We want our own six-axis arm for loading castings into machining centres. The buyers are machining firms that run their cells round the clock and pay for every repair. Motors, cables and whatever is due at a routine service must be changeable with the arm bolted in its place, and that service mustn't cost them their taught positions. Plan on 1,200 a year. I'd like arm and floor mounting to cost us about 18,000 euros to make. The control cabinet is a separate project.

It carries 110 kg including the gripper, with the centre of gravity up to 300 mm ahead of the tool flange and 100 mm off its axis. From the swivel axis to the wrist centre it should reach at least 1,850 mm, and it must turn the full circle, because there'll be machines on both sides and pallets behind. I want 90°/s on the three big axes with that load, 150°/s at the wrist, and ±0.1 mm repeatability. The front 750 mm, measured back from the flange, has to pass a 280 mm gap between door frame and fixture. Grippers fit ISO 9409-1-125. They need 6 bar air and 24 V signals, with the lines inside the arm or kept close to it as far as the elbow.

The cells give us 900 x 900 mm of floor, and the forklifts there take 800 kg for the complete unit. Expect coolant mist and chips, so IP54. Supply is 400 V, about 5 kW averaged over a cycle. ISO 10218-1 applies, and cell builders will want to narrow the swing mechanically. We machine, cut gears, bend sheet, weld, paint and assemble here. Outside we have foundries for iron and light metal, a forge, plastics moulders, heat treaters, and the usual drive and cable suppliers.

The designer's answer:

**What 110 kg does two metres out**

The worst pose is the arm stretched level. I choose 870 mm for the lower arm, then 210 mm up and 1,020 mm ahead to the wrist centre, with the flange 175 mm further on. With the shoulder 150 mm ahead of the swivel axis, the wrist centre reaches 150 + 870 + √(210² + 1,020²) = 2,061 mm.

The load's centre can then lie 2.40 m from the shoulder: 110 × 9.81 × 2.40 = 2,590 N m. The links add about 2,200 by estimate, so the shoulder holds about 4,800 N m. The elbow holds 110 × 9.81 × 1.53 = 1,650 plus about 480, or 2,130 N m. Bend and roll see about 545 N m, and twist 110 × 9.81 × 0.1 = 108 N m.

**One lower arm, no rods, no balancer**

A parallelogram would bring the elbow's motor and reducer, 38 kg, down to the shoulder. That saves 38 × 9.81 × 0.87 = 324 N m, 7% of the shoulder's load. But a parallelogram cannot turn through 180°, and I want 250° at the elbow so that the arm folds both ways. The elbow is driven directly.

A balancer would allow a smaller shoulder reducer, but it is one more wearing unit for the owner to pay for. A 325 mm cycloidal reducer rated at 4,900 N m holds the arm without one. Its motor gives 35 × 193 × 0.8 = 5,400 N m.

A fork would need a second leg on the side where the elbow motor lies. With one leg the load hangs up to 635 mm beside the leg's middle when the hand is turned aside. That twists it by 110 × 9.81 × 0.635 = 685 N m, which a closed box bears easily.

The elbow motor gives 16.7 × 185 × 0.8 = 2,470 N m. Its reducer is rated at 1,960, a mean for full life, so the stretched pose may be only part of a cycle.

**Turning full circle with the cables inside**

A swivel motor on the axis would block the cables' way. It stands behind the shoulder instead, and a 22-tooth pinion drives a 90-tooth wheel on a hollow reducer of 41:1. That gives 16.7 × 90/22 × 41 × 0.8 = 2,240 N m, and 5,600 at peak. Stretched out, load and links have about 1,040 kg m², so 125°/s is reached in about 0.4 s. Eight lines rise through a 62 mm guard tube. Below it they loop round inside the base's barrel, so that a good metre of each takes the twist.

A fixed stop would cost part of the circle by its own width. So a steel dog hangs between two cheeks on the turret, and a lug on the base swings it aside. It reaches a cheek only beyond 180° either way. Twelve spare M12 threads in the base take blocks that narrow the swing.

**Getting the wrist through 280 mm**

A bend motor in the wrist would lie across the forearm: 195 mm of motor, 64 of reducer and 84 of hand make 343. So all three wrist motors sit above the elbow axis, where their weight hardly loads the elbow. They are one type. Roll and bend run through belts on pulleys of 22 and 34 teeth. A tube shaft carries bend, and a shaft inside it carries twist. Mitre gears and two more belts outside the right cheek bring both to the bend axis.

Bend and roll each get 8 × 34/22 × 75 × 0.8 = 742 N m from the motor, and their reducers bear 735. Twist gets 518 N m from its motor, and its reducer bears 300. The tilting hand rests on the bend reducer's main bearings and on a ball bearing opposite.

The weak spot is the 176 mm roll reducer behind the slim front. At rest it takes about 1,500 N m of tilt. A ball bearing next to its pulley takes most of the belts' pull.

**Iron behind, aluminium in front**

Base, turret, lower arm and elbow housing are ductile iron, sand-cast. A welded arm would need many plates, jigs and stress relief for each piece. Dies for such large shapes would have only 1,200 pieces a year to carry them. Sand cores give the hollow sections, and ask for draft, 3 mm of stock on machined faces and openings that hold the cores. Gear case, forearm and wrist housing are cast in A356, since weight there loads both elbow and shoulder. The tilting body goes back to iron, because bearing seats lie one inside the other there.

Spur and mitre gears are 16MnCr5, case-hardened. Shims of 0.1 to 0.5 mm set the mitres' backlash. Flat covers are laser-cut and small round parts turned. The floor plate is plasma-cut, 810 mm square and 35 thick. When the shoulder folds its stop, with 90 kN × 0.182 m = 16,400 N m, two of its anchors 680 mm from the opposite pair pull 16,400 / 0.68 / 2 = 12 kN each, ignoring the arm's weight.

Motors, reducers, bearings, belts, seals and connectors are bought. The six motors add up to 20 kW. They hold the load below their rated torque, so they have no fans; how warm they get under the hood is to be tested.

**Cables that roll instead of stretching**

At the shoulder the harness makes a wide loop that only twists. At the elbow, round cables would need bends too large for the room, so three flat cables, 4 mm thick, lie with the air hose in a sleeve. The band forms a U between a drum and an arc in the lower arm, and its length never changes as it rolls. Socket and air outlet sit in the gear case's front wall. Nothing electric crosses the roll axis, so it turns ±360°.

**Stops that are used once**

Past the software limits of shoulder and elbow, steel cups fold at a steady force, 90 and 33 kN, and are then renewed. Rubber would throw the arm back. The cups are sized with the load's centre at the flange. With it 300 mm out, the elbow at the 130°/s that its motor allows would bring about 1.2 kJ, while its cup takes about 33 kN × 32 mm = 1.06 kJ. I therefore lay down safety-rated limits for the control cabinet: they hold swivel, shoulder and elbow to 125, 100 and 115°/s with every load, whatever the user has entered. The shoulder's cup still has nothing to spare: the load 300 mm out adds about 0.3 kJ to 2.4, and its full stroke takes 90 kN × 30 mm = 2.7 kJ. A longer cup or a lower limit must be worked out.

**Building it and opening it again**

Base, swivel reducer and turret are joined first, then set on the plate. Shoulder drive and lower arm follow, then the elbow. Gear case, forearm and wrist are built on a bench and bolted on as one unit, and the wrist motors and covers come last.

For repair, a hatch and the rear opening give access to the cable loop with the base bolted down. With the wrist motors off, both elbow belts come out through a 96 mm bore. The wrist belts lie under one cover. The encoder board has two battery sockets, so the new pack goes in before the old one comes out, and the zeros are kept. After a motor or belt change, a pin gauge at the joint finds its zero again. But 0.01 mm of play at the shoulder's hole, 180 mm from the axis, is 0.01 × 2,086 / 180 = 0.12 mm at the flange, so the gauge's fit must be worked out before taught positions can be called kept. Each motor takes its brake with it, and a belt taken off parts its joint from the brake, so shoulder and elbow each need a bolt-on lock for their holding torque; the seats are to be worked out. The wrist needs none while the gripper is off and the hand hangs straight down.

**Check against the brief**

- Payload: the motors hold it in every pose. The elbow reducer is 9% over its mean rating when stretched, so the cycle's mean torque must be worked out and its life tested; above 1,960 N m a larger one must go in. The hollow roll reducer's torque and tilt ratings must be confirmed by its maker; if he can't, a larger one must go in, with a wider gear case; the gap allows both so far back. This is the weakest point. Next comes the lower arm's step under the elbow: I expect about 120 MPa there at a hard swivel start, about what the iron endures, so a lasting margin is missed. How thick the wall must be there is still to be worked out, and then tested: it can grow on the arm's outer side only, since the cables need the room inside and the band rolls close to the inner face, until 80 MPa is left, a margin of 1.5. The shoulder reducer has only about 100 N m to spare, so the added weight, and that of a larger roll reducer, must be checked against it.
- Reach: met, 2,061 mm against 1,850. Full circle: met, ±180°.
- Speed: met at the wrist, 175°/s or more against 150. The big axes are geared for 100°/s or more against 90, but raising the stretched load at 90°/s takes 4,800 × 1.57 / 0.8 = 9.4 kW from the shoulder's 5.5 kW motor, and 2,130 × 1.57 / 0.8 = 4.2 kW from the elbow's 3.5 kW one. Their maker must confirm that, or stronger ones are needed.
- Supply: met, all six motors are 400 V types. Repeatability, IP54 and mean power: to be tested.
- Gap: met with the hand straight and the bend axis across the gap or along it, but not at every roll angle between; if the buyer needs those too, the wrist must become narrower. The wrist is 245 mm wide over its plugs, and the slim part is 855 mm long.
- Flange: met in hole circle, threads, dowel holes, 80 mm recess and the standard's outside of 160 mm. With the hand bent by its full 125°, that rim clears the wrist housing by 160 × sin 125° − 80 × cos 55° − 66 = 19 mm. Air and signals: met at the gear case; from there on the gripper's lines run outside. Lines kept close to the arm: missed at the shoulder, where the loop stands about 170 mm off the lower arm's side. May it stay there? Closer in, it needs a flat band like the elbow's, and the shoulder's buffers must move out of its way.
- Floor: met, 810 mm, with supply plugs whose cables leave sideways; straight ones would pass the 900 mm. Mass: not shown; the estimate of 722 kg leaves 78 to the limit of 800, and arm wall and roll reducer may still grow, so the final parts must be summed.
- Repairs in place: met by access, but missed for the motors of shoulder and elbow until their two locks are worked out. The wrist's are safe to change only with the gripper off and the hand hanging down; times, and the life of belts and harness round the clock, are to be tested. Taught positions are not shown to survive a motor or belt change until the zero gauge's fit is worked out.
- ISO 10218-1: blocks for the swing are provided for. The stops are to be tested once the shoulder's cup is settled, and hold only with the speed limits above. With a gripper on, or the hand bent toward the turret, only the controller's interference check prevents a collision.
- Cost: not costed. Sand castings, one type of wrist motor, one encoder board for two places and no balancer serve it. Quotes must be summed against the 18,000 euros.

Not yet in the model that follows:

- Needed before release: arm wall, joint locks, roll reducer, shoulder cup and motor, elbow reducer and motor, zero gauge, mass, cost, and the buyer's answers on gap and loop.

design.py (build123d, millimetres) builds the pieces and their assembly, and ends with product, the parts list, where each made piece names the folder of its shop programs. Its other words: bodies: what moves as one, the first standing still; joins: how the copies of a body hold; joints: a tree, each at 0 in the pose drawn; stops: copies that meet at the end of a range; couples: gears, screws, belts and cables; followers: pushed along until they touch; cables: drawn only; order: each copy with the way it comes from, and how far; show: about six seconds of the product at work; stands: false if it is held, hung or bolted down; mounted: what a wall, door or bench holds; pushed: stays until it is moved on; slings: cloth or cord fast to two bodies; yearly: how many are made in a year; spec: the ratings, loads, sizes and flows of such a product; drives: what moves each axis; tools: tool points with their payload. Part 1 of 6:

FILE: design.py
"""Six-axis machine-tending arm, 110 kg, on its floor plate. The arm points along +y; its lower arm is on the +x side."""

import math
from functools import cache
from typing import NamedTuple

from build123d import *


# ---------------------------------------------------------------- axes

PLATE_T, PAD_T, FLOOR_T = 35, 11, 2
SHOULDER_Y, SHOULDER_Z = 150, 540  # from the base's mounting face
LOWER_ARM = 870
ELBOW_OFFSET = 210
FOREARM = 1020
HAND = 175  # wrist centre to flange
HAND_DOWN = 80

# ---------------------------------------------------------------- shop standards

STOCK = 3  # on the machined faces of castings
DRAFT = 1.5
PRINT = 30  # length of a core print
TIGHT = 0.01  # k5 journals lie so far over their nominal size, M6 seats so far under it
PRESS = 0.02  # n6 seats of keyed hubs: the key drives, a shoulder and a ring or bearing hold the hub
SLIP = 0.04  # spigots under their H7 bores
LEAD = 0.8  # lead-in of seats
EDGE_BREAK = 0.8  # on the open rims of machined faces, where a casting is too long for the tumbler
REAM_SPARE = 0.5  # a blind hole is drilled so much deeper than it is reamed
SLOT_SPARE = 2  # a dowel's slot is so much longer than it is wide
SPOT_STOCK = 2  # on the small cast pads that are spot-faced away under a screw's head
PITCH = {3: 0.5, 4: 0.7, 5: 0.8, 6: 1, 8: 1.25, 10: 1.5, 12: 1.75, 16: 2, 20: 2.5}
EYES = {12: (30, 21), 16: (36, 27)}  # DIN 580 eye bolts and hoist rings, by thread: seat and length; they carry 340 and 700 kg
FINE = {6: 0.75, 10: 1, 16: 1.5, 20: 1.5, 25: 1.5, 50: 1.5}  # of plugs, fittings and glands
CLEARANCE = {3: 3.4, 4: 4.5, 5: 5.5, 6: 6.6, 8: 9, 10: 11, 12: 13.5, 16: 17.5, 20: 22}
HEAD = {3: 5.5, 4: 7, 5: 8.5, 6: 10, 8: 13, 10: 16, 12: 18, 16: 24, 20: 30}  # ISO 4762
SOCKET = {3: 2.5, 4: 3, 5: 4, 6: 5, 8: 6, 10: 8, 12: 10, 16: 14, 20: 17}
COUNTERBORE = {3: 6.5, 4: 8, 5: 10, 6: 11, 8: 15, 10: 18, 12: 20, 16: 26, 20: 33}
FLAT_WASHERS = {6: (6.4, 12, 3), 8: (8.4, 16, 1.6), 10: (10.5, 20, 2)}  # ISO 7089, 300 HV: bore, outside, thickness; the M6 is a thick one, to bridge the motors' wide holes
SHIM = 0.3  # behind each mitre gear's bearings, picked from a set of 0.1 to 0.5 to give the backlash
ZERO_PIN = 4  # each joint has a hole on either side of it, which a two-pin gauge enters only at the joint's zero
KEYS = {4: (4, 2.5, 1.8), 5: (5, 3, 2.3), 8: (7, 4, 3.3), 10: (8, 5, 3.3)}  # DIN 6885, by width: height, depth in shaft, depth in hub
CIRCLIPS = {28: (1.5, 26.6, 3.4)}  # DIN 471, by shaft: thickness, groove, width of the band
BEARINGS = {  # ISO 15: bore, outside, width, shoulder of the inner ring
    "6001": (12, 28, 8, 17.1), "6906": (30, 47, 9, 35.2), "6002": (15, 32, 9, 20.4), "6801": (12, 21, 5, 14.9), "6804": (20, 32, 7, 23.8),
    "6806": (30, 42, 7, 33.8), "6206": (30, 62, 16, 40), "6811": (55, 72, 9, 60.4), "6814": (70, 90, 10, 76.4), "6816": (80, 100, 10, 86.4)}
WAYS = {"+X": (1, 0, 0), "-X": (-1, 0, 0), "+Y": (0, 1, 0), "-Y": (0, -1, 0), "+Z": (0, 0, 1), "-Z": (0, 0, -1)}
ON_BASE = (Align.CENTER, Align.CENTER, Align.MIN)


class Bevel(float):
    """Marks a corner of an outline as chamfered by so much; a plain number there is a radius."""


class Cut(NamedTuple):
    """A pattern of machined features. Each place lies on the finished face, with its z out of the metal."""
    kind: str  # drill, tap, ream, slot, sink, bore, face or flat
    places: list
    d: float = 0
    depth: float = 0
    over: float = 0  # how far above the face the tool clears the metal
    through: bool = False
    area: tuple = ()  # the outline of a flat or slot
    pitch: float = 0


def at(axis, x=0, y=0, z=0):
    """A place whose z points along that axis."""
    return Location(Plane((x, y, z), (0, 0, 1) if axis[1] == "Y" else (0, 1, 0), WAYS[axis]))


def evenly(count):
    return [(k + 0.5) * 360 / count for k in range(count)]


def clusters(*offsets):
    """Three groups of holes, one in each post of a reducer's carrier."""
    return [post + offset for post in (60, 180, 300) for offset in offsets]


def ring(place, circle, angles):
    return [place * Rot(0, 0, a) * Pos(circle / 2, 0) for a in angles]


def moved(places, by):
    return [place * Pos(0, 0, by) for place in places]


def polar(radius, angle):
    return radius * math.cos(math.radians(angle)), radius * math.sin(math.radians(angle))


def box_outline(x0, x1, y0, y1, r=0):
    return [(x0, y0, r), (x1, y0, r), (x1, y1, r), (x0, y1, r)]


def mirrored(half):
    """An outline from its half on the positive side of the first axis."""
    return [*half, *((p[0], -p[1], *p[2:]) for p in reversed(half))]


def corner_points(points):
    """For each corner of an outline: where it begins, the middle of its arc (or None), and where it ends."""
    out = []
    for before, point, after in zip(points[-1:] + points[:-1], points, points[1:] + points[:1]):
        p, size = Vector(*point[:2]), point[2] if len(point) > 2 else 0
        u, v = (Vector(*before[:2]) - p).normalized(), (Vector(*after[:2]) - p).normalized()
        if not size or isinstance(size, Bevel):
            out.append((p + u * size, None, p + v * size))
            continue
        half = math.acos(u.dot(v)) / 2
        back = size / math.tan(half)
        out.append((p + u * back, p + (u + v).normalized() * (size / math.sin(half) - size), p + v * back))
    return out


def outline(points, plane=Plane.XY):
    """A sketch from corners (u, v), (u, v, radius) or (u, v, Bevel)."""
    corners, edges = corner_points(list(points)), []
    for (start, middle, end), (following, _, _) in zip(corners, corners[1:] + corners[:1]):
        if middle is not None:
            edges.append(Edge.make_three_point_arc(start, middle, end))
        elif (end - start).length > 1e-6:
            edges.append(Edge.make_line(start, end))
        if (following - end).length > 1e-6:
            edges.append(Edge.make_line(end, following))
    return plane.from_local_coords(Face(Wire(edges)))


def inset(points, wall):
    """The same outline one wall further in."""
    pairs = list(zip(points, points[1:] + points[:1]))
    turn = math.copysign(1, sum(a[0] * b[1] - b[0] * a[1] for a, b in pairs))
    normals = [Vector(a[1] - b[1], b[0] - a[0]).normalized() * turn for a, b in pairs]
    out = []
    for point, m, n in zip(points, normals[-1:] + normals[:-1], normals):
        step = (m + n) * (wall / (1 + m.dot(n)))
        radius = point[2] if len(point) > 2 else 0
        out.append((point[0] + step.X, point[1] + step.Y, radius and max(radius - wall * math.copysign(1, m.cross(n).Z * turn), 3)))
    return out


def turn(section, place=Location(), mode=Mode.ADD):
    """Revolves a half section (radius, height) about the z of that place."""
    plane = Plane(place)
    revolve(outline(section, Plane(plane.origin, plane.x_dir, -plane.y_dir)), Axis(plane.origin, plane.z_dir), mode=mode)


def break_rim(face, r):
    """Chamfers the outer edge of a round face."""
    turn([(r - EDGE_BREAK - 1, 1), (r + 1, 1), (r + 1, -EDGE_BREAK - 1)], face, Mode.SUBTRACT)


def tube(outside, inside, z0, z1, edge=0):
    """The half section of a ring, or of a disc."""
    edge = Bevel(edge)
    bore_edge = edge if inside else 0
    return [(inside / 2, z0, bore_edge), (outside / 2, z0, edge), (outside / 2, z1, edge), (inside / 2, z1, bore_edge)]


def drafted(points, plane, height, edge=0, draft=DRAFT):
    """A prism that narrows from its parting plane, with its far edge rounded."""
    way = plane.z_dir * math.copysign(1, height)
    face = outline(points, plane)
    with BuildPart(mode=Mode.PRIVATE) as prism:
        extrude(face if face.normal_at().dot(way) > 0 else -face, abs(height), taper=draft)
        if edge:
            fillet(prism.faces().sort_by(Axis((0, 0, 0), way))[-1].edges(), edge)
    return prism.part


def across_x(x):
    return Plane((x, 0, 0), (0, 1, 0), (1, 0, 0))  # sketches in (y, z)


def across_y(y):
    return Plane((0, y, 0), (1, 0, 0), (0, -1, 0))  # sketches in (x, z)


def drilled(places, d, depth, over=STOCK):
    return Cut("drill", places, d, depth, over, True)


def tapped(places, size, depth, over=0, through=False):
    return Cut("tap", places, size, depth, over, through, pitch=PITCH[size])


def ported(places, size, wall):
    """Fine threads through a wall, for plugs and fittings."""
    return Cut("tap", places, size, wall, 0, True, pitch=FINE[size])


def reamed(places, d, depth, over=0, through=False):
    return Cut("ream", places, d, depth, over, through)


def slotted(place, toward, d, depth, through=False):
    """A dowel's slot, which points at what sets the place, and so sets only the angle."""
    along, half = Location(Plane(place.position, toward.position - place.position, Plane(place).z_dir)), (d + SLOT_SPARE) / 2
    return Cut("slot", [along], d, depth + REAM_SPARE * through, area=tuple(box_outline(-half, half, -d / 2, d / 2, d / 2)))


def hole_and_slot(places, d, depth, through=False):
    """For a pair of dowels that are pressed into the other piece; their distance may then scatter."""
    first, second = places
    return reamed([first], d, depth, through=through), slotted(second, first, d, depth, through)


def zero_holes(*places):
    return reamed(places, ZERO_PIN, 6, STOCK)


def sunk(places, size, over):
    """Counterbores or spot faces for the heads of screws of that size."""
    return Cut("sink", places, COUNTERBORE[size], 0, over)


def bored(place, d, depth, through=False):
    return Cut("bore", [place], d, depth, 0, through)


def faced(place, d, over=2 * STOCK):
    return Cut("face", [place], d, 0, over)


def relieved(place, d, depth):
    """A recess that only gives room."""
    return faced(place * Pos(0, 0, -depth), d, depth)


def flat(place, area, over=2 * STOCK):
    return Cut("flat", [place], over=over, area=tuple(area))


def cut_section(cut):
    """The half section of what a round cut takes away. Blind holes end in the drill's point."""
    r, point = cut.d / 2, 0.18 * cut.d
    if cut.kind == "bore":
        return [(0, 0), (r + LEAD, 0), (r, -LEAD), (r, -cut.depth), (0, -cut.depth)]
    if cut.through or cut.kind in ("sink", "face"):
        return tube(cut.d, 0, -cut.depth, cut.over)
    core, spare = (r - cut.pitch / 2, 2 * cut.pitch) if cut.kind == "tap" else (r - 0.1, REAM_SPARE)
    return [(0, cut.over), (r, cut.over), (r, -cut.depth), (core, -cut.depth), (core, -cut.depth - spare), (0, -cut.depth - spare - point)]


def machine(cuts):
    """Takes these faces, seats and holes out of the part that is being built."""
    for cut in cuts:
        if cut.area:
            tool = Solid.extrude(outline(cut.area), (0, 0, cut.over if cut.kind == "flat" else -cut.depth))
        else:
            tool = Solid.revolve(outline(cut_section(cut), Plane.XZ), 360, Axis.Z)
        with Locations(*cut.places):
            add(tool, mode=Mode.SUBTRACT)


def housing(bearing):
    return BEARINGS[bearing][1] - TIGHT


def clip_groove(shaft, z):
    """For a circlip whose middle lies at z."""
    thickness, groove, _ = CIRCLIPS[shaft]
    turn(tube(shaft + 1, groove, z - thickness / 2 - 0.05, z + thickness / 2 + 0.05), mode=Mode.SUBTRACT)


def hub_keyway(bore, key, z0, z1):
    """A broached keyway, toward +x."""
    extrude(outline(box_outline(0, bore / 2 + KEYS[key][2], -key / 2, key / 2), Plane.XY.offset(z0)), z1 - z0, (0, 0, 1), mode=Mode.SUBTRACT)


class Key(NamedTuple):
    """A parallel key on the +x side of a shaft along z."""
    shaft: float
    width: int
    length: float
    z: float

    @property
    def place(self):
        return Location(Plane((self.shaft / 2 - KEYS[self.width][1], 0, self.z), (0, 0, 1), (1, 0, 0)))

    def sketch(self, place=Location()):
        return outline(box_outline(-self.length / 2, self.length / 2, -self.width / 2, self.width / 2, self.width / 2), Plane(place))


def key_seat(key):
    extrude(key.sketch(key.place), KEYS[key.width][0], (1, 0, 0), mode=Mode.SUBTRACT)


# ---------------------------------------------------------------- motors and reducers

class Motor(NamedTuple):
    """An AC servo: flange face at z = 0, shaft toward +z, sockets on the +x side."""
    name: str
    square: float
    length: float
    flange: float
    pilot: float
    circle: float
    screw: int
    shaft: float
    shaft_end: float
    collar: float
    key: int
    sockets: float  # from the flange to the power socket
    torque: float  # rated, N m
    kg: float
    bevel: float  # of the frame's corners
    power_socket: int = 23


# Each is wound for its axis's top speed, where it induces under 340 V.
SWIVEL_MOTOR = Motor("AC servo motor 3.5 kW 400 V 12 A, to 4,200 rpm, 150 square, with 24 V brake and absolute encoder", 150, 240, 14, 130, 175, 10, 28, 55, 5, 8, 36, 16.7, 19, 40)
SHOULDER_MOTOR = Motor("AC servo motor 5.5 kW 400 V 23 A, to 3,800 rpm, 185 square, with 24 V brake and absolute encoder", 185, 245, 18, 150, 215, 12, 35, 70, 5, 10, 40, 35, 30, 50, 40)
ELBOW_MOTOR = Motor("AC servo motor 3.5 kW 400 V 12 A, to 4,200 rpm, 142 square, with 24 V brake and absolute encoder", 142, 195, 14, 110, 165, 10, 28, 55, 5, 8, 36, 16.7, 15, 38)
WRIST_MOTOR = Motor("AC servo motor 2.5 kW 400 V 7 A, to 4,500 rpm, 100 square, with 24 V brake and absolute encoder", 100, 195, 10, 80, 115, 6, 24, 47, 15, 8, 130, 8, 8, 30)
MOTOR_CORNERS = evenly(4)
PILOT_H, MOTOR_CORD = 4, 2.5
END_SCREW = 8  # in each motor shaft
ENCODER_SOCKET, SOCKET_H, SOCKET_STEP, SOCKET_ASIDE = 17, 10, 34, -12
PLUGS = {17: (1, 26, 18, 18), 23: (1, 26, 18, 18), 40: (1.5, 40, 28, 28)}  # by thread: pitch, height, and how high and how far out the cable leaves
EFFICIENCY = 0.8


class Reducer(NamedTuple):
    """A cycloidal reducer: z = 0 is the seat of its case, whose spigot points to -z."""
    name: str
    flange: float
    flange_t: float
    body: float
    spigot: float
    top: float  # the carrier's upper face
    circle: float
    screws: int
    screw: int
    carrier: float
    out_circle: float
    out_angles: list
    out_screw: int
    out_pilot: float
    held: str  # the next link is "tapped" into the carrier, or bolted through it from "below" or "above"
    out_depth: float  # of those threads, or of the counterbores
    cranks: int
    input: float
    bore: float
    ratio: int
    rated: float  # N m
    kg: float
    input_kg: float


SWIVEL_GEAR = Reducer("hollow two-stage cycloidal reducer 410, 2,450 N m, 41:1", 410, 25, 340, 57, 48, 380, 16, 12, 304, 270, clusters(-13.5, -4.5, 4.5, 13.5), 12, 236, "below", 13, 3, 112, 69, 41, 2450, 68, 9.6)
SHOULDER_GEAR = Reducer("two-stage cycloidal reducer 325, 4,900 N m, 193:1", 325, 30, 272, 63, 45, 298, 16, 12, 236, 180, clusters(-27, -9, 9, 27), 16, 120, "tapped", 28, 3, 56, 30, 193, 4900, 50, 0.9)
ELBOW_GEAR = Reducer("two-stage cycloidal reducer 238, 1,960 N m, 185:1", 238, 22, 196, 48, 54, 217, 12, 10, 168, 124, evenly(12), 12, 80, "tapped", 23, 3, 44, 26, 185, 1960, 23, 0.45)
ROLL_GEAR = Reducer("hollow cycloidal reducer 176, 735 N m, 75:1", 176, 16, 142, 50, 27, 160, 12, 8, 122, 100, clusters(-27, -9, 9, 27), 8, 70, "below", 12, 0, 52, 35, 75, 735, 9, 1.3)
BEND_GEAR = Reducer("cycloidal reducer 204, 735 N m, 75:1", 204, 14, 160, 38, 26, 182, 12, 8, 136, 96, clusters(-28.5, -9.5, 9.5, 28.5), 8, 60, "above", 11, 0, 40, 20, 75, 735, 10, 0.3)
TWIST_GEAR = Reducer("cycloidal reducer 133, 300 N m, 81:1", 133, 12, 100, 12, 34, 117, 12, 6, 84, 62, evenly(8), 8, 40, "tapped", 14, 0, 32, 12, 81, 300, 3.2, 0.12)
OUT_PILOT_H = 5
O_RING_AT = 7  # under the case's seat
PORT, PORT_ANGLES = 6, {SWIVEL_GEAR.name: [0], ROLL_GEAR.name: [90, 270], BEND_GEAR.name: [0], TWIST_GEAR.name: [90, 270]}  # in the cases' flanges, so that every grease room has an inlet and an outlet
INPUT_SEAL = (62, 7)  # outside and width, at both ends of the roll reducer's hollow input
PEAK = 2.5  # times the rated torque, in starting and stopping

# ---------------------------------------------------------------- floor plate and base: origin on the swivel axis

PLATE, PLATE_CORNER = 810, 170
PLATE_EDGE = 1.5  # its upper edge is broken so far, which cleans up the torch's scatter
PLATE_HOLES, PLATE_HOLE = [(-360, 0), (360, 0), *((x, y) for x in (-235, 235) for y in (-340, 340))], 17.5
FOOT_ANGLES, FOOT_CIRCLE, FOOT_SPREAD = (0, 120, 240), 490, 8  # from +y
FOOT_T, FOOT_R, FOOT_W, FOOT_SCREW, FOOT_DOWEL = 30, 268, 126, 20, 10
PAD_D, PAD_OUT, DOWEL_CIRCLE = 146, 18, 444
PAD_SEAT, PAD_GAP = 1, 1  # each pad lies so deep in a milled seat, and seat and base floor stand so far off its rim; the bolts clamp only bare, machined metal
BARREL_R, BARREL_TOP_R, DECK_Z, BASE_WALL, DECK_T = 232, 220, 148, 14, 27
BOX_W, BOX_H, BOX_Y = 330, 186, -290
BOX_OPENING, POCKET_Y, EARTH = (-135, 135, 52, 168), -228, (-40, 140)
BASE_CLEAT, CLEAT_RIB, CLEAT_SCREW_X, CLEAT_SCREW_Z = (92, 134, 1, 110), (118, -175, -157), 127, (62, 100)  # grips the harness ahead of its twisting loop
FLOOR_SCREWS = [*(polar(BARREL_R - 10, a) for a in (0, 30, 60, 120, 150, 180)), *((x, BOX_Y + 8) for x in (-140, 0, 140))]
HATCH_ANGLE, HATCH_R, HATCH_Z, HATCH, HATCH_RIM, HATCH_T = -60, 236, 60, (70, 150), 18, 3  # through it and the rear opening the harness is laid while the robot stands on its plate
COVER_Z, COVER_DEPTH, COVER_WALL, COVER_GRIP = 36, 90, 6, 26
COVER_SCREWS = [(x, z) for x in (-149, 149) for z in (52, 168)]
RECESS, RECESS_DEPTH = (-132, 132, 110, 168), 24
INLETS, INLET_Z, INLET_WINDOW, INLET_HOLES = (-78, 22), 139, (66, 35), (83, 32)  # size 10 B rectangular connectors
AIR_INLET_X, BULKHEAD = 104, 16
BOARD, BOARD_HOLES, BOARD_T = (90, 48), (82, 40), 1.6
BASE_BOARD, BATTERY, BATTERY_SCREWS, BOSS_H = (60, 73), (-70, 73), 90, 7  # on the inside of the connector cover

# ---------------------------------------------------------------- turret: origin on the swivel reducer's carrier

TURRET_Z = DECK_Z + SWIVEL_GEAR.top
DRUM_Z = SHOULDER_Z - TURRET_Z
SKIRT_R, SKIRT_H, TURRET_WALL, SKIRT_FLANGE = 176, 146, 14, 30
SKIRT_ROWS = [  # height, radius, how far the tail and its flanks reach, radius of the tail's corners
    (-STOCK - 2.5, 172, 172, 172, 166), (30, 176, 178, 177, 165), (70, 176, 196, 191, 120), (105, 175, 216, 210, 64), (126, 171, 222, 216, 46), (141, 162, 222, 215, 40), (SKIRT_H + STOCK + 1, 143, 220, 211, 36)]
SWIVEL_MODULE, PINION_TEETH, WHEEL_TEETH, BACKLASH = 2.5, 22, 90, 0.12
SWIVEL_MOTOR_Y, SWIVEL_MOTOR_Z = -SWIVEL_MODULE * (PINION_TEETH + WHEEL_TEETH) / 2, 154
WHEEL_Z, WHEEL_W, WHEEL_BEARING_Z, WHEEL_CIRCLE, WHEEL_PILOT = 101, 24, 128, 122, 100
PINION_W, PINION_HUB = 28, 44
GUARD_D, GUARD_BORE, GUARD_FROM, GUARD_TO = 70, 62, -100, 149.5
NECK = [(-42, 120), (100, 60), (172, 84), (262, 168), (150, DRUM_Z), (-30, DRUM_Z), (-42, 290)]
NECK_LEFT, NECK_RIGHT = -72, 55
NECK_HOLE, NECK_HOLE_D = (38, 198), 40
NECK_WINDOW, CLEAT, CLEAT_X, CLEAT_T = (-26, 27, 164, 202), (-37, 39, 158, 208), 56, 17  # the harness leaves by a sealing frame on the far side
DRUM_R, DRUM_RIM_X, DRUM_FACE_X, MOTOR_BOSS_R = 182, -68, -55, 134
SHOULDER_SEAT_X, SHOULDER_MOTOR_X = 25, -88
DRUM_STUDS, DRUM_STUD_CIRCLE = (60, 90, 120, 150, 180, 0, 30), 304
STOP_ANGLES, STOP_R, STOP_X = (-91, 136), 182, 82  # where the arm meets the buffers: from upright, how far out, and across
# A buffer is a steel cup that folds up under a steady 90 kN. The arm, stretched out with its load at top speed, brings 2.4 kJ with rotor and weight,
# and stops in 27 of the cup's 30 of stroke; that is 16 kN m, against the 24.5 that the reducer bears in an emergency.
BUFFER_D, BUFFER_H, BUFFER_WALL, BUFFER_FLOOR, BUFFER_SCREW = 44, 50, 3, 4, 8
ARM_LUG, TURRET_LUG = (24, 161, 224, 60), (152, 204, 52, 104)  # half width, from and to outward, and its end; from and to outward, depth, and its end
DRUM_EYES, DRUM_EYE_R, DRUM_EYE_X = (45, 135), 189, 12  # threads for the two hoist rings that carry turret and base
VENT = (132, -5, 145)  # the outlet of the swivel's grease room is in its roof, so that wheel and pinion lie in grease

# The swivel's stop. A dog hangs between two cheeks on the turret's front. A lug on the base swings it aside, so that the turret reaches 180 either way;
# a degree further it lies on a cheek, and then bends under 52 kN and takes up the 2.7 kJ of the loaded arm. It is then renewed.
DOG_X, DOG_Y, DOG_Z = 20, 240, 130  # its pivot, on the floor of the slot
DOG_W, DOG_T, DOG_L, DOG_EYE, DOG_SWING, DOG_PLAY = 34, 25, 136, 50, 18, 0.5
DOG_PIN = (25, 40, 20, 27)  # ISO 7379: the shoulder and its length, the thread and its length
DOG_EDGE, DOG_CHEEK = 58, (33, 40)  # the cheeks end so far under the pivot
SWIVEL_LUG = (11, 34, 50)  # half the width of its top, its height and its length
BLOCK_ANGLES = [side * k * 360 / SWIVEL_GEAR.screws for side in (-1, 1) for k in range(1, 7)]  # spare threads between the reducer's bolts, for blocks that meet the dog sooner (ISO 10218-1)

# ---------------------------------------------------------------- lower arm: origin on the shoulder axis

ARM_ROWS = [(0, -138, 138), (120, -126, 149), (240, -113, 153), (380, -106, 145), (520, -104, 124), (660, -103, 104), (770, -103, 97), (LOWER_ARM, -103, 100)]  # height, rear, front
ARM_IN, ARM_PARTING, ARM_OUT, ARM_WALL = 100, 150, 200, 11
ARM_HEAD_WALL, ARM_HEAD_FROM = 18, 660  # where the arm steps back under the elbow its wall is thicker, from this height on
ARM_CHAMFERS = (40, 20, 18)  # inner rear, inner front, outer
RELIEF_X, RELIEF_FROM = 120, 222  # the inner face steps back round both joints
LOOP_X, LOOP_R = 138, 213  # at the elbow it steps back further, and in an arc, for the harness's rolling loop
GUIDE_R, GUIDE_TOP = 228, 100  # a web with a rim carries that arc on in front
SHOULDER_FACE_X, ELBOW_SEAT_X = SHOULDER_SEAT_X + SHOULDER_GEAR.top, 62
ELBOW_FACE_X = ELBOW_SEAT_X + ELBOW_GEAR.top
CAP_X, CAP_T, CAP_SCREWS = 204, 3, evenly(6)
ARM_PADS, ARM_PAD = [(44, 402), (14, 618)], (44, 70, 3)
ARM_THREADS = [(-134, 60), (-123, 157)]  # in the rear face, for a harness clip
ARM_RIB = (136, 172, 212, 108)  # from the stop's lug to the front edge: its end, from and to in height, and its face
GLAND_PAD, GLAND_X, GLAND_H, CAP_GLAND = (-10, 120, 112, 191), 169, 26, 50  # the pad: from, to, top and outer face
ARM_EYE_Y = 104  # a thread in that pad takes the hoist ring that carries the lower arm
ARM_CLEAT, ARM_CLEAT_SCREWS = (184, 226, 74, 122), (190, 220)  # on the web: from and to ahead, from and to in height
ARM_EARTH_Z = -45  # inside the shoulder hub


class Strand(NamedTuple):
    """One of the three lines that run on to the elbow, where they plug into a flat band."""
    d: float
    band_x: float
    gland_y: float
    gland: int


POWER, SIGNALS, AIR = STRANDS = Strand(16, 125, 14, 25), Strand(12, 110, 46, 20), Strand(8, 99, 74, 16)
# The band lies on a drum round the elbow reducer, turns back in a U and lies in the arm's arc. The U rolls a third of the elbow's angle, so that the band's length never changes.
BAND_IN, BAND_OUT, BAND_TURN, BAND_END = 107, 205, -64, 60  # its two radii, and the angles at which it turns back and leaves the drum
# In it three flat cables, 32 x 4, lie one on the other beside the hose, so that none is bent tighter than 11 times its thickness. A woven sleeve keeps chips and edges off them.
FLAT_T, FLAT_X, FLAT_LAYERS = 4, 119.5, (-1, 0, 1)
SLEEVE_X, SLEEVE_T, SLEEVE_WALL, SLEEVE_GRIP = (94.5, 136), 14, 0.5, 10  # across, its thickness and wall, and the spigots that its ends are tied on


class Hub(NamedTuple):
    z: float
    r: float
    boss_r: float
    face: float
    floor: float
    relief: float
    opening: float
    cap: float
    cap_circle: float
    gear: Reducer


SHOULDER_HUB = Hub(0, 145, 132, SHOULDER_FACE_X, 100, RELIEF_X, 212, 250, 232, SHOULDER_GEAR)
ELBOW_HUB = Hub(LOWER_ARM, 108, 86, ELBOW_FACE_X, 141, LOOP_X, 152, 190, 172, ELBOW_GEAR)

# ---------------------------------------------------------------- elbow: origin on the elbow axis

SEAM_X, HOUSING_X, HOOD_X, BULGE_X = 55, 92, -175, -214
HOOD_WALL, HOUSING_WALL = 5, 10
HOOD_TOP, HOOD_BOTTOM = 352, 66
FRAME_Y, FRAME_DEPTH, MOTOR_PLATE_T = 163, 33, 12
HOOD_SIDE = [(220, HOOD_BOTTOM, 32), (220, HOOD_TOP, 32), (-58, HOOD_TOP, 50), (-127, 200, 34), (-112, HOOD_BOTTOM, 32)]
BULGE_SIDE = [(-119, 76, 22), (-73, -82, 24), (94, -92, 24), (138, 20, 40), (138, 114, 22)]
HOOD_EDGE, BULGE_EDGE = 26, 15
FRAME_WINDOW = (-154, 54, 105, 315)
TROUGHS, TROUGH_W, TROUGH_FLOOR, TROUGH_SCREW_Z = [(-124, 12), (-30, -28)], 32, 321, 330
HOOD_SCREWS, BULGE_SCREWS = [(146, 282), (146, 130)], [(105, 68), (81, -57)]
DIMPLE_D, HOOD_DIMPLE, BULGE_DIMPLE = 22, 2, 7  # those screws lie in cast dimples, so deep
HOOD_SPOT = 14  # the spot face under each of the hood's screws
BARREL_HALF, BARREL_PLUG, BARREL_THREADS = 127, (21, -111, -41), (160, 172)  # the last take a bracket for the gripper's harness
REAR_THREAD = (68, -124.5, 180)  # and this one a clip for it
ELBOW_MOTOR_X = -9
# A gusset as wide as the barrel joins it to the frame, and runs into the frame's lower bar with a large fillet; a swivel start at peak torque puts 50 MPa on it
GUSSET = [(0, 104), (0, -42), (96, -42), (150, 74, 20), (166, 76), (166, 104)]
HAUNCH_R, HAUNCH_Z = 42, 78
HOUSING_EYE = (74, 80, 320)  # a thread in the top takes the eye bolt that carries the whole arm as it stands, over its centre of gravity; the underside of its boss
HARNESS_SLOT, COWL, COWL_SCREWS = (92, 151, 11), (58, 84, 156, 14, 136), [(106, 20), (126, -20)]  # along the band's tangent: from, to, half width; nose, foot, end, half width, top
ELBOW_BOARD, JUNCTION, JUNCTION_SIZE = (-3, 296), (86, 270), (76, 68, 25)  # on the housing's far wall
BOARD_LID, BOARD_LID_SCREWS = (98, 56, 20), 66
COUPLING_CLAMP = (133, 15)  # its screw is reached through frame and spacer: so far ahead of the elbow, and above the forearm's axis
ACCESS_SINK = 3  # the plug of that hole lies flush, since the band's cleat passes over it

# The elbow's stop. A lug on the housing's far wall, outside the harness's arcs, carries two buffers like the shoulder's. Just past each end of the range one of them lands on the lower arm:
# folding down on a horn of its web, so that the wrist stops short of the turret, and folding back on its rear face. It folds under a steady 33 kN, and is then renewed.
ELBOW_RANGE, OVERTRAVEL = (-80, 170), 1  # against the lower arm
ELBOW_BUFFER_D, ELBOW_BUFFER_WALL, ELBOW_BUFFER_SCREW = 28, 1.8, 6
FRONT_BUFFER, REAR_BUFFER = (144, 308), (157, 284)  # across, and how far out; across, and how high
ELBOW_LUG_R, ELBOW_LUG_ANGLES, ELBOW_LUG_TOP, ELBOW_LUG_END = (290, 326), (61, 78), 312, 173  # its front face and the foot of its gusset lie at those angles
ELBOW_LUG_CHAMFER, ELBOW_LUG_FILLET = (36, 22), 4  # off its upper edge, and round its root
HORN_R, HORN_T, HORN_W, HORN_FILLET = (190, 330), 12, 40, 4  # the flange that the front buffer lands on
HORN_KNEE, HORN_FOOT = (290, -125), (160, -180)  # the lower edge of the web under that flange, along it and across

# the gear case: origin on the forearm axis, at its rear face
CASE_Y, CASE_L, CASE_WALL, CASE_FLANGE = FRAME_Y + MOTOR_PLATE_T, 165, 8, 25
CASE_ROWS = [  # distance, left, right, bottom, top, radii from bottom left round by the right
    (-STOCK, HOOD_X, HOUSING_X, -142, 142, (28, 18, 18, 28)), (50, -168, 91, -134, 137, (34, 36, 36, 46)),
    (110, -146, 90, -117, 118, (42, 66, 66, 78)), (CASE_L + STOCK, -122, 89, -103, 103, (46, 84, 84, 98))]
CASE_FRONT_SCREWS = [(66, 116), (73, 72), (73, -72), (66, -116), (-20, -122), (-115, -122)]
CASE_REAR_SCREWS = [(-82, 120), (8, 120)]
CASE_DOWELS, CASE_DOWEL = [(74, 0), (-66, -122)], 8
USER_SOCKET, AIR_OUTLET = (-104, -30), (-98, -60)  # in the front wall, facing the wrist
BELL_Y, BELL_WALL = (42, 56, 110), 9  # a bell carries the roll input's bearing: its rear face, the inside of that wall, and the end of its cone

# ---------------------------------------------------------------- wrist drives

BELT_PITCH, BELT_W, BELT_BACK, BELT_LINE = 8, 12, 2.4, 0.8
SMALL_TEETH, LARGE_TEETH = 22, 34
GROOVE_R, GROOVE_TIP, GROOVE_DEPTH = 2.65, 0.85, 3.5  # after ISO 13050 H8M
PULLEY_W, PULLEY_FLANGE = 14, 1.5
HUB_PROUD = 0.5  # a hub stands so far past its motor's shaft, so that the end screw clamps it
PULLEY_HUB_L = WRIST_MOTOR.shaft_end - WRIST_MOTOR.collar + HUB_PROUD
BELT_SET = 1.5  # the two belted motors slide so far each way on their screws, to take their belts and tension them
HAND_HOLES, HAND_HOLE = [(-25, 79), (-25, -79)], 46  # in the motor plate: through them each belt is hooked on and its tension measured
LEAD_HOLES, LEAD_HOLE = [(14, -84), (34, -84)], 12  # for the gripper's lead and hose
WRIST_MOTOR_X, WRIST_MOTOR_Z = -102, 53  # 115 between centres, for a belt of 456
BELT_Y = WRIST_MOTOR.collar - MOTOR_PLATE_T  # the rear belt's pulleys begin here
ROLL_PULLEY_Y = BELT_Y + PULLEY_HUB_L - PULLEY_W
SLEEVE_Y, SLEEVE_CIRCLE, SLEEVE_PILOT = 44, 58, 44
SPACER_L, COUPLING = 55, (49, 48)
SERVICE_BORE = 96  # behind the tube's pulley: with the three wrist motors off, its flange and both belts come out this way
TUBE_D, TUBE_BORE, TUBE_SEAT = 32, 18, 28  # the bore leaves 2 round the inner shaft, more than a drawn tube's eccentricity and bow together
# The tube's front bearing locates it. The rear one floats in the roll pulley, where a wave spring bears on its outer ring and draws the tube back on to the front one's shim.
TUBE_SPRING, TUBE_SPRING_H, TUBE_SPRING_FREE = (41.5, 35, 0.5), 2, 3  # outside, bore and strip; its fitted and its free height
INNER_D, INNER_SEAT = 14, 12
BUSH_D, BUSH_L = 20, 14  # ISO 2795; the inner shaft runs in this bush in front, and in a ball bearing behind
INNER_SEAL, TUBE_SEAL, CROSS_SEAL = (INNER_D, BUSH_D, 5), (30, 37, 4), (20, 28, 6)  # shaft, outside and width: each shaft leaves the mitres' grease room through a lip seal
SEAL_ROOM = 0.5  # a seal's seat is so much deeper than the seal
MITRE_MODULE, MITRE_TEETH, MITRE_TOE, MITRE_BACK = 3, 18, 18.5, 31  # toe and back are measured from the apex
BEND_CROSS, TWIST_CROSS = -183, -119  # the cross shafts behind the wrist centre; their belts of 544 and 416 go on with 2 of slack
MITRE_TIP, MITRE_ROOT, MITRE_BACKLASH = 2.7, 3.45, 0.16
PULLEY_SEAT, HOLLOW_SEAT, HOLLOW_BORE, TAIL_D, TAIL_END, BEND_SHAFT_D, BEND_SHAFT_X = 14, 28, 19, 17, 128, 17, (-92, -62)
INNER_BELT_X, OUTER_BELT_X = 66, 85
# A toothed idler as large as the pulleys runs inside each belt, so that no cord is bent backwards. Its eccentric takes up 1 to 2.8 of the bend belt's length, and 1.4 to 3.7 of the other's.
IDLER, IDLER_THROW, IDLER_TURNS = (-56.5, -12), 3, (160, 194)  # the post; how far the inner and the outer eccentric are turned
IDLER_W, IDLER_L, IDLER_FLATS = 13, 17, 15
POST_D, POST_FLATS, POST_THREAD, POST_SCREW = 10, 17, 12, 6  # the post's collar clamps the inner eccentric, and a screw in its end the outer one
DRAW_THREAD = (5, 10)  # in the end of each belt shaft: by it the cover's bearing is drawn on, so that no force passes through the shaft's other bearings
SET_SCREW, SET_SCREW_Z = (5, 6), 23  # in each cross pulley's hub, over the key
BEND_SEAL = (23, 3)  # outside and width, between the bend shaft and the hollow mitre
SLEEVE_BEARING_X, FLOAT = 54.5, 0.5

# ---------------------------------------------------------------- forearm and wrist: origin at the wrist centre

WRIST_Y = FOREARM - CASE_Y  # from the gear case's rear face
WRIST_REAR, WRIST_PILOT, WRIST_PILOT_L = -235, 68, 11
FOREARM_Y = CASE_L + ROLL_GEAR.top
FOREARM_L = WRIST_Y + WRIST_REAR - FOREARM_Y
ROOT_R, TUBE_R, TIP_R, TIP_FLANGE_R, TIP_FLANGE_T, FOREARM_WALL = 72, 52, 47, 66, 14, 8
TIP_CIRCLE, TIP_ANGLES = 114, [side + a for side in (0, 180) for a in (-36, -12, 12, 36)]
FORK, DISC_R, BEND_SEAT_X, DISC_X, BLOCK_X, WRIST_PARTING = 44, 103, -80, -125, -90, -72
BLOCK_SIDE = mirrored([(-62, 12, 8), (-88, 43, 16), (-120, 44, 16), (-148, 66, 24), (WRIST_REAR - 4, 66, 7)])
BLOCK_DRAFT = 1
# A web blends the reducer's ring into the block and carries the bend's torque; toward the fork it falls away, so that the hand clears it
WEB_SIDE, WEB_INSIDE = mirrored([(-62, 81), (-104, 43, 48), (-150, 63)]), mirrored([(-62, 56), (-104, 47, 48), (-150, 58)])
WEB_X = (BEND_SEAT_X + STOCK, -FORK - 2)
TIP_DOWELS = (0, 180)
BLOCK_THREADS = [(-6, -170), (-6, -200)]  # on top, for the gripper's valve or hose clip
CHEEK_T, CHEEK_R = 21, 48
CHEEK_SIDE = [(CHEEK_R, 47, 42), (-120, 42, 30), (-142, 57, 20), (WRIST_REAR + 2, 57, 22), (WRIST_REAR + 2, -57, 22), (-142, -57, 20), (-122, -50, 30),
              (-60, -58, 60), (CHEEK_R, -44, 40)]  # cheek and cover swell underneath round the idlers
CHEEK_SCREWS = [(y, z) for y in (-152, -202) for z in (-47, 47)] + [(-76, -11), (-76, 11)]
CHEEK_DOWELS = [(-177, -47), (-177, 47)]
SEAL_PLATE, SEAL_PLATE_T = (-210, -92, -30.5, 30.5), 8  # inside the cheek, it carries the cross shafts' seals and holds their bearings in
SEAL_PLATE_SCREWS, SEAL_PLATE_DOWELS = [(y, z) for y in (-204, -98) for z in (-25, 25)], [(-151, -22), (-151, 22)]
LID_X, LID_R, LID_WALL = 114, 40, 5
LID_SCREWS, LID_DOWELS = [(y, z) for y in (-215, 32) for z in (-23, 23)], [(38, 0), (-221, 0)]
LID_PORTS, LID_PORT, LID_PORT_L = [IDLER, (-88, 13)], 25, 7  # through one the bend belt is set, through the other its tension is measured, while the cover holds its shafts
HUB_R, HUB_W, NECK_R, TRUNNION_X = 56, 42, 42, 53
HUB_PLUG, HUB_PLUG_L, HUB_PLUG_Y, HUB_RECESS = 20, 12, -46, 34  # in the hub's back: the last mitre pair is seen and greased through it
TWIST_SEAT, RETAINER_T = 118, 3
RETAINER_GAP = 0.3  # under the retainer, so that it bears on the bearing alone and the twist reducer seats on its flange
TOOL_D, TOOL_T, TOOL_CIRCLE, TOOL_RECESS = 160, 15, 125, (80, 6)  # ISO 9409-1-125
TOOL_THREADS, TOOL_DOWELS = [a for a in range(0, 360, 30) if a % 180], (0, 180)


# ================================================================ floor plate and base

FOOT_BOLTS = (-FOOT_SPREAD, 0, FOOT_SPREAD)


def foot_places(z, axis="+Z"):
    return [at(axis, *place.position) for place in ring(at("+Z", z=z), FOOT_CIRCLE, [a + s for a in FOOT_ANGLES for s in FOOT_BOLTS])]


def dowel_places(z, axis="+Z"):
    return [at(axis, *place.position) for place in ring(at("+Z", z=z), DOWEL_CIRCLE, [a + FOOT_SPREAD / 2 for a in FOOT_ANGLES[1:]])]


PLATE_OUTLINE = box_outline(-PLATE / 2, PLATE / 2, -PLATE / 2, PLATE / 2, Bevel(PLATE_CORNER))
PAD_Z, PAD_CIRCLE = PLATE_T - PAD_SEAT, FOOT_CIRCLE + 2 * PAD_OUT
PLATE_CUTS = [
    *(relieved(place, PAD_D + 2 * PAD_GAP, PAD_SEAT) for place in ring(at("+Z", z=PLATE_T), PAD_CIRCLE, FOOT_ANGLES)),
    drilled([at("+Z", x, y, PLATE_T) for x, y in PLATE_HOLES], PLATE_HOLE, PLATE_T),
    tapped(foot_places(PAD_Z), FOOT_SCREW, PAD_Z, through=True),  # three of these take the eye bolts that carry the plate
    reamed(dowel_places(PAD_Z), FOOT_DOWEL, PAD_Z, through=True)]


def make_floor_plate():
    with BuildPart() as plate:
        extrude(outline(PLATE_OUTLINE), PLATE_T)
        chamfer(plate.edges().group_by(Axis.Z)[-1], PLATE_EDGE)
        machine(PLATE_CUTS)
    return plate.part


PAD_HOLES = [((x - PAD_CIRCLE / 2, y), d) for (x, y), d in (
    *((polar(FOOT_CIRCLE / 2, a), CLEARANCE[FOOT_SCREW]) for a in FOOT_BOLTS), (polar(DOWEL_CIRCLE / 2, FOOT_SPREAD / 2), CLEARANCE[FOOT_DOWEL]))]


def make_foot_pad():
    with BuildPart() as pad:
        with BuildSketch():
            Circle(PAD_D / 2)
            for centre, d in PAD_HOLES:
                with Locations(centre):
                    Circle(d / 2, mode=Mode.SUBTRACT)
        extrude(amount=PAD_T)
    return pad.part


SWIVEL_SEAT, EARTH_POINT = at("+Z", z=DECK_Z), at("-Y", EARTH[0], POCKET_Y, EARTH[1])
BASE_CLEAT_HOLES = [at("-Y", CLEAT_SCREW_X, CLEAT_RIB[1], z) for z in CLEAT_SCREW_Z]
HATCH_FACE = Rot(0, 0, HATCH_ANGLE) * Pos(0, HATCH_R, -STOCK) * Rot(DRAFT, 0, 0) * at("+Y", z=HATCH_Z + STOCK)
HATCH_WINDOW = box_outline(-HATCH[0] / 2, HATCH[0] / 2, -HATCH[1] / 2, HATCH[1] / 2, 12)
HATCH_SCREWS = [(side * (HATCH[0] + HATCH_RIM) / 2, k * HATCH[1] / 2) for side in (-1, 1) for k in (-1, 0, 1)]


def hatch_block(reach, rim, edge=0):
    """Stands on the base's floor round the hatch."""
    half = HATCH[1] / 2 + rim
    return Rot(0, 0, HATCH_ANGLE) * drafted(box_outline(-half, half, 170, reach, 4), Plane.XY.offset(-STOCK), STOCK + HATCH_Z + HATCH[0] / 2 + rim, edge)


def foot_outline(inner, outer, width, radius):
    return box_outline(inner, outer, -width / 2, width / 2, radius)

@cache
def base_body():
    floor = Plane.XY.offset(-STOCK)
    with BuildPart() as body:
        add(drafted(box_outline(-BOX_W / 2 - 4, BOX_W / 2 + 4, BOX_Y - STOCK - 3, -110, 2), floor, BOX_H + STOCK, draft=1))
        fillet(body.edges().filter_by(Axis.Y).group_by(Axis.Z)[-1], 1.5)
        turn([(0, DECK_Z), (BARREL_TOP_R - 8, DECK_Z), (BARREL_TOP_R - 5, BOX_H + 1), (0, BOX_H + 1)], mode=Mode.SUBTRACT)  # room for the reducer's flange
        turn([(0, -STOCK), (BARREL_R, -STOCK), (BARREL_TOP_R, DECK_Z + STOCK, 8), (0, DECK_Z + STOCK)])
        for place, by_box in zip(ring(at("+Z"), 0, FOOT_ANGLES), (0, 1, -1)):
            add(place * drafted(foot_outline(190, FOOT_R, FOOT_W, 22), floor, FOOT_T + 2 * STOCK, 4, 3))
            for side in (-1, 1):  # a rib at each end of the foot; beside the box it is filled out, so that no thin wedge of sand stands there
                middle, fill = FOOT_W / 2 - 7, 50 * (side == by_box)
                rows = ((-STOCK, FOOT_R - 11, 6) if fill else (FOOT_T, FOOT_R - 22, 5), (DECK_Z - 16, BARREL_TOP_R - 8, 3))
                rib = [outline(box_outline(200, out, *sorted((side * (middle - half), side * (middle + half + fill)))), Plane.XY.offset(z)).outer_wire() for z, out, half in rows]
                add(place * Solid.make_loft(rib, ruled=True))
        add(hatch_block(HATCH_R, HATCH_RIM + 8, 3))
        top, height, length = SWIVEL_LUG
        front = (DOG_T - length) / 2 + DOG_Y
        flanks = [(BOX_H - 2, top + (height + 2) * math.tan(math.radians(DOG_SWING)), 1), (BOX_H + height, top, 0)]
        add(Solid.make_loft([outline(box_outline(-DOG_X - half, half - DOG_X, -front - length - draft, draft - front, 3), Plane.XY.offset(z)).outer_wire() for z, half, draft in flanks], ruled=True))
    return body.part


@cache
def base_core():
    inner, bore = BARREL_R - BASE_WALL - 4, SWIVEL_GEAR.body / 2 - STOCK
    left, right, low, high = BOX_OPENING
    with BuildPart() as core:
        extrude(outline([(-135, 100), (-135, BOX_H - 12, 6), (BOX_Y + 18, BOX_H - 12, 6), (BOX_Y + 18, 100)], across_x(0)), BOX_W / 2 - 16, both=True)
        turn([(0, DECK_Z - DECK_T - 4), (BARREL_TOP_R + 4, DECK_Z - DECK_T - 4, 6), (BARREL_TOP_R + 4, BOX_H), (0, BOX_H)], mode=Mode.SUBTRACT)
        turn([(0, -16), (11, -16), (10, 0), (0, 0)], EARTH_POINT, Mode.SUBTRACT)
        turn([(0, -PRINT), (inner - 2, -PRINT), (inner - 1, 0), (inner, 30, 6), (BARREL_TOP_R - BASE_WALL, DECK_Z - DECK_T, 10),
              (bore, DECK_Z - DECK_T), (bore, DECK_Z + STOCK), (bore - 2, DECK_Z + PRINT), (0, DECK_Z + PRINT)])
        add(drafted(box_outline(-BOX_W / 2 + 12, BOX_W / 2 - 12, BOX_Y + 16, -100, 8), Plane.XY.offset(-PRINT), PRINT + DECK_Z - DECK_T - 2, 6, 1))
        extrude(outline(box_outline(left, right, low, high, 10), across_y(BOX_Y - 10)), 50, (0, 1, 0))
        add(drafted(box_outline(left - 5, right + 5, BOX_Y - 2 * PRINT, BOX_Y - STOCK, 2), Plane.XY.offset(-STOCK), high + 8, draft=0.5))
        extrude(outline(box_outline(CLEAT_RIB[0], BOX_W / 2, *CLEAT_RIB[1:], 2), Plane.XY.offset(-STOCK)), DECK_Z - DECK_T + 2, (0, 0, 1), mode=Mode.SUBTRACT)
        extrude(outline(box_outline(-DOG_X - 50, 50 - DOG_X, BOX_Y, -200), Plane.XY.offset(high)), 10, (0, 0, 1), mode=Mode.SUBTRACT)  # the roof is thicker under the lug
        extrude(outline(HATCH_WINDOW, Plane(HATCH_FACE).offset(2)), -60)
        add(hatch_block(HATCH_R + PRINT, 6).cut(base_body()))
    return core.part


BASE_CUTS = [
    flat(at("-Z"), box_outline(BOX_Y - 10, FOOT_R + 5, -FOOT_R, FOOT_R)),
    faced(SWIVEL_SEAT, SWIVEL_GEAR.flange + 6),
    bored(SWIVEL_SEAT, SWIVEL_GEAR.body, DECK_T + 1, True),
    tapped(ring(SWIVEL_SEAT, SWIVEL_GEAR.circle, evenly(SWIVEL_GEAR.screws)), SWIVEL_GEAR.screw, DECK_T, through=True),
    sunk(foot_places(FOOT_T), FOOT_SCREW, 22),
    drilled(foot_places(0, axis="-Z"), CLEARANCE[FOOT_SCREW], FOOT_T),
    *hole_and_slot(dowel_places(0, "-Z"), FOOT_DOWEL, 16),
    flat(at("-Y", y=BOX_Y), box_outline(-5, BOX_H + 5, -BOX_W / 2 - 8, BOX_W / 2 + 8), 8),
    tapped([at("-Y", x, BOX_Y, z) for x, z in COVER_SCREWS], 6, 11),
    tapped([EARTH_POINT, *BASE_CLEAT_HOLES], 6, 12),
    tapped([at("-Z", x, y) for x, y in FLOOR_SCREWS], 5, 10),
    tapped([HATCH_FACE * Pos(*hole) for hole in HATCH_SCREWS], 6, 11),
    tapped(ring(SWIVEL_SEAT, SWIVEL_GEAR.circle, BLOCK_ANGLES), SWIVEL_GEAR.screw, 18),
    zero_holes(at("+X", BARREL_TOP_R + 1, z=DECK_Z - 13))]


def make_base():
    with BuildPart() as base:
        add(base_body())
        add(base_core(), mode=Mode.SUBTRACT)
        machine(BASE_CUTS)
    return base.part


FLOOR_HOLES = [(centre, CLEARANCE[5]) for centre in FLOOR_SCREWS]


def floor_sketch():
    """The base's footprint, short of the three pads."""
    with BuildSketch(mode=Mode.PRIVATE) as footprint:
        Circle(BARREL_R - 0.5)
        add(outline(box_outline(-BOX_W / 2 - 3, BOX_W / 2 + 3, BOX_Y, 0, 2)))
        with Locations(*ring(at("+Z"), PAD_CIRCLE, FOOT_ANGLES)):
            Circle(PAD_D / 2 + PAD_GAP, mode=Mode.SUBTRACT)
    return footprint.face()


def make_base_floor():
    with BuildPart() as floor:  # shuts the base from below and carries the harness's loop
        with BuildSketch():
            add(floor_sketch())
            for centre, d in FLOOR_HOLES:
                with Locations(centre):
                    Circle(d / 2, mode=Mode.SUBTRACT)
        extrude(amount=FLOOR_T)
    return floor.part


HATCH_OUTLINE, HATCH_HOLES = [(x, y, 8) for x, y, _ in inset(HATCH_WINDOW, -HATCH_RIM)], [(centre, CLEARANCE[6]) for centre in HATCH_SCREWS]


def make_hatch_cover():
    with BuildPart() as cover:
        with BuildSketch():
            add(outline(HATCH_OUTLINE))
            for centre, d in HATCH_HOLES:
                with Locations(centre):
                    Circle(d / 2, mode=Mode.SUBTRACT)
        extrude(amount=HATCH_T)
    return cover.part


def board_holes(u, v):
    return [(u + i * BOARD_HOLES[0] / 2, v + j * BOARD_HOLES[1] / 2) for i in (-1, 1) for j in (-1, 1)]


COVER_OUTLINE = box_outline(-BOX_W / 2, BOX_W / 2, COVER_Z, BOX_H, 14)
COVER_BOSS_Y = -COVER_DEPTH + COVER_WALL + BOSS_H
RECESS_Y = RECESS_DEPTH - COVER_DEPTH
BATTERY_HOLES = [(BATTERY[0] + side * BATTERY_SCREWS / 2, BATTERY[1]) for side in (-1, 1)]
AIR_INLET = at("-Y", AIR_INLET_X, RECESS_Y, INLET_Z)
INLET_SCREWS = [at("-Y", x + i * INLET_HOLES[0] / 2, RECESS_Y, INLET_Z + j * INLET_HOLES[1] / 2) for x in INLETS for i in (-1, 1) for j in (-1, 1)]


@cache
def connector_cover_body():
    with BuildPart() as body:
        add(drafted(COVER_OUTLINE, across_y(STOCK), COVER_DEPTH + STOCK, 7))
        add(drafted(box_outline(*RECESS, 6), across_y(-COVER_DEPTH - 1), -RECESS_DEPTH - 1, 2), mode=Mode.SUBTRACT)
    return body.part


@cache
def connector_cover_core():
    back = COVER_WALL - COVER_DEPTH
    with BuildPart() as core:
        add(drafted(inset(COVER_OUTLINE, COVER_WALL), across_y(STOCK), STOCK - back, 3))
        add(drafted(inset(box_outline(*RECESS, 6), -COVER_WALL - 1), across_y(back - 1), -RECESS_DEPTH - 1, 3), mode=Mode.SUBTRACT)
        for x, z in COVER_SCREWS:  # each corner is filled for its screw
            add(drafted(box_outline(x - 8, x + 30, z - 8, z + 30, 8), across_y(back - 1), back - STOCK - 1, draft=0.5).moved(Location((-22 * (x < 0), 0, -22 * (z < INLET_Z)))), mode=Mode.SUBTRACT)
        for x, z in board_holes(*BASE_BOARD) + BATTERY_HOLES:
            turn([(0, -1), (4.5, -1), (3.5, BOSS_H + 1), (0, BOSS_H + 1)], at("+Y", x, back, z), Mode.SUBTRACT)
        add(drafted(inset(COVER_OUTLINE, COVER_WALL), across_y(STOCK), -PRINT))
        for x in INLETS:
            add(drafted(box_outline(x - INLET_WINDOW[0] / 2 - 1, x + INLET_WINDOW[0] / 2 + 1, INLET_Z - INLET_WINDOW[1] / 2 - 1, INLET_Z + INLET_WINDOW[1] / 2 + 1, 3), across_y(RECESS_Y + 10), 18))
    return core.part


COVER_CUTS = [
    flat(at("+Y"), box_outline(COVER_Z - 5, BOX_H + 5, -BOX_W / 2 - 5, BOX_W / 2 + 5)),
    sunk([at("+Y", x, COVER_BOSS_Y, z) for x, z in board_holes(*BASE_BOARD) + BATTERY_HOLES], 5, 2),
    tapped([at("+Y", x, COVER_BOSS_Y, z) for x, z in board_holes(*BASE_BOARD) + BATTERY_HOLES], 3, 8),
    drilled([at("+Y", x, 0, z) for x, z in COVER_SCREWS], CLEARANCE[6], COVER_GRIP),
    sunk([at("-Y", x, -COVER_GRIP, z) for x, z in COVER_SCREWS], 6, COVER_DEPTH - COVER_GRIP),
    tapped(INLET_SCREWS, 4, COVER_WALL, through=True),
    ported([AIR_INLET], BULKHEAD, COVER_WALL)]


def make_connector_cover():
    with BuildPart() as cover:
        add(connector_cover_body())
        add(connector_cover_core(), mode=Mode.SUBTRACT)
        machine(COVER_CUTS)
    return cover.part


# ================================================================ turret

DRUM = at("+X", 0, SHOULDER_Y, DRUM_Z)
SWIVEL_MOTOR_SEAT = at("+Z", 0, SWIVEL_MOTOR_Y, SWIVEL_MOTOR_Z)
SHOULDER_SEAT = at("+X", SHOULDER_SEAT_X, SHOULDER_Y, DRUM_Z)
SHOULDER_MOTOR_SEAT = at("-X", SHOULDER_MOTOR_X, SHOULDER_Y, DRUM_Z)
CLEAT_HOLES = [at("+X", CLEAT_X, y, z) for y in (CLEAT[0] + 5.5, CLEAT[1] - 5.5) for z in (CLEAT[2] + 7, CLEAT[3] - 7)]
DECK_UNDER = SKIRT_H - TURRET_WALL - 2
TURRET_PLUGS = [at("-X", DRUM_FACE_X - 7, SHOULDER_Y + y, DRUM_Z + z) for y, z in (polar(DRUM_STUD_CIRCLE / 2, a) for a in (135, -45))] + [at("-X", 2 - SKIRT_R, 0, 55)]
VENT_SEAT, DOG_SEAT = at("+Z", *VENT), at("+Y", DOG_X, DOG_Y, DOG_Z)
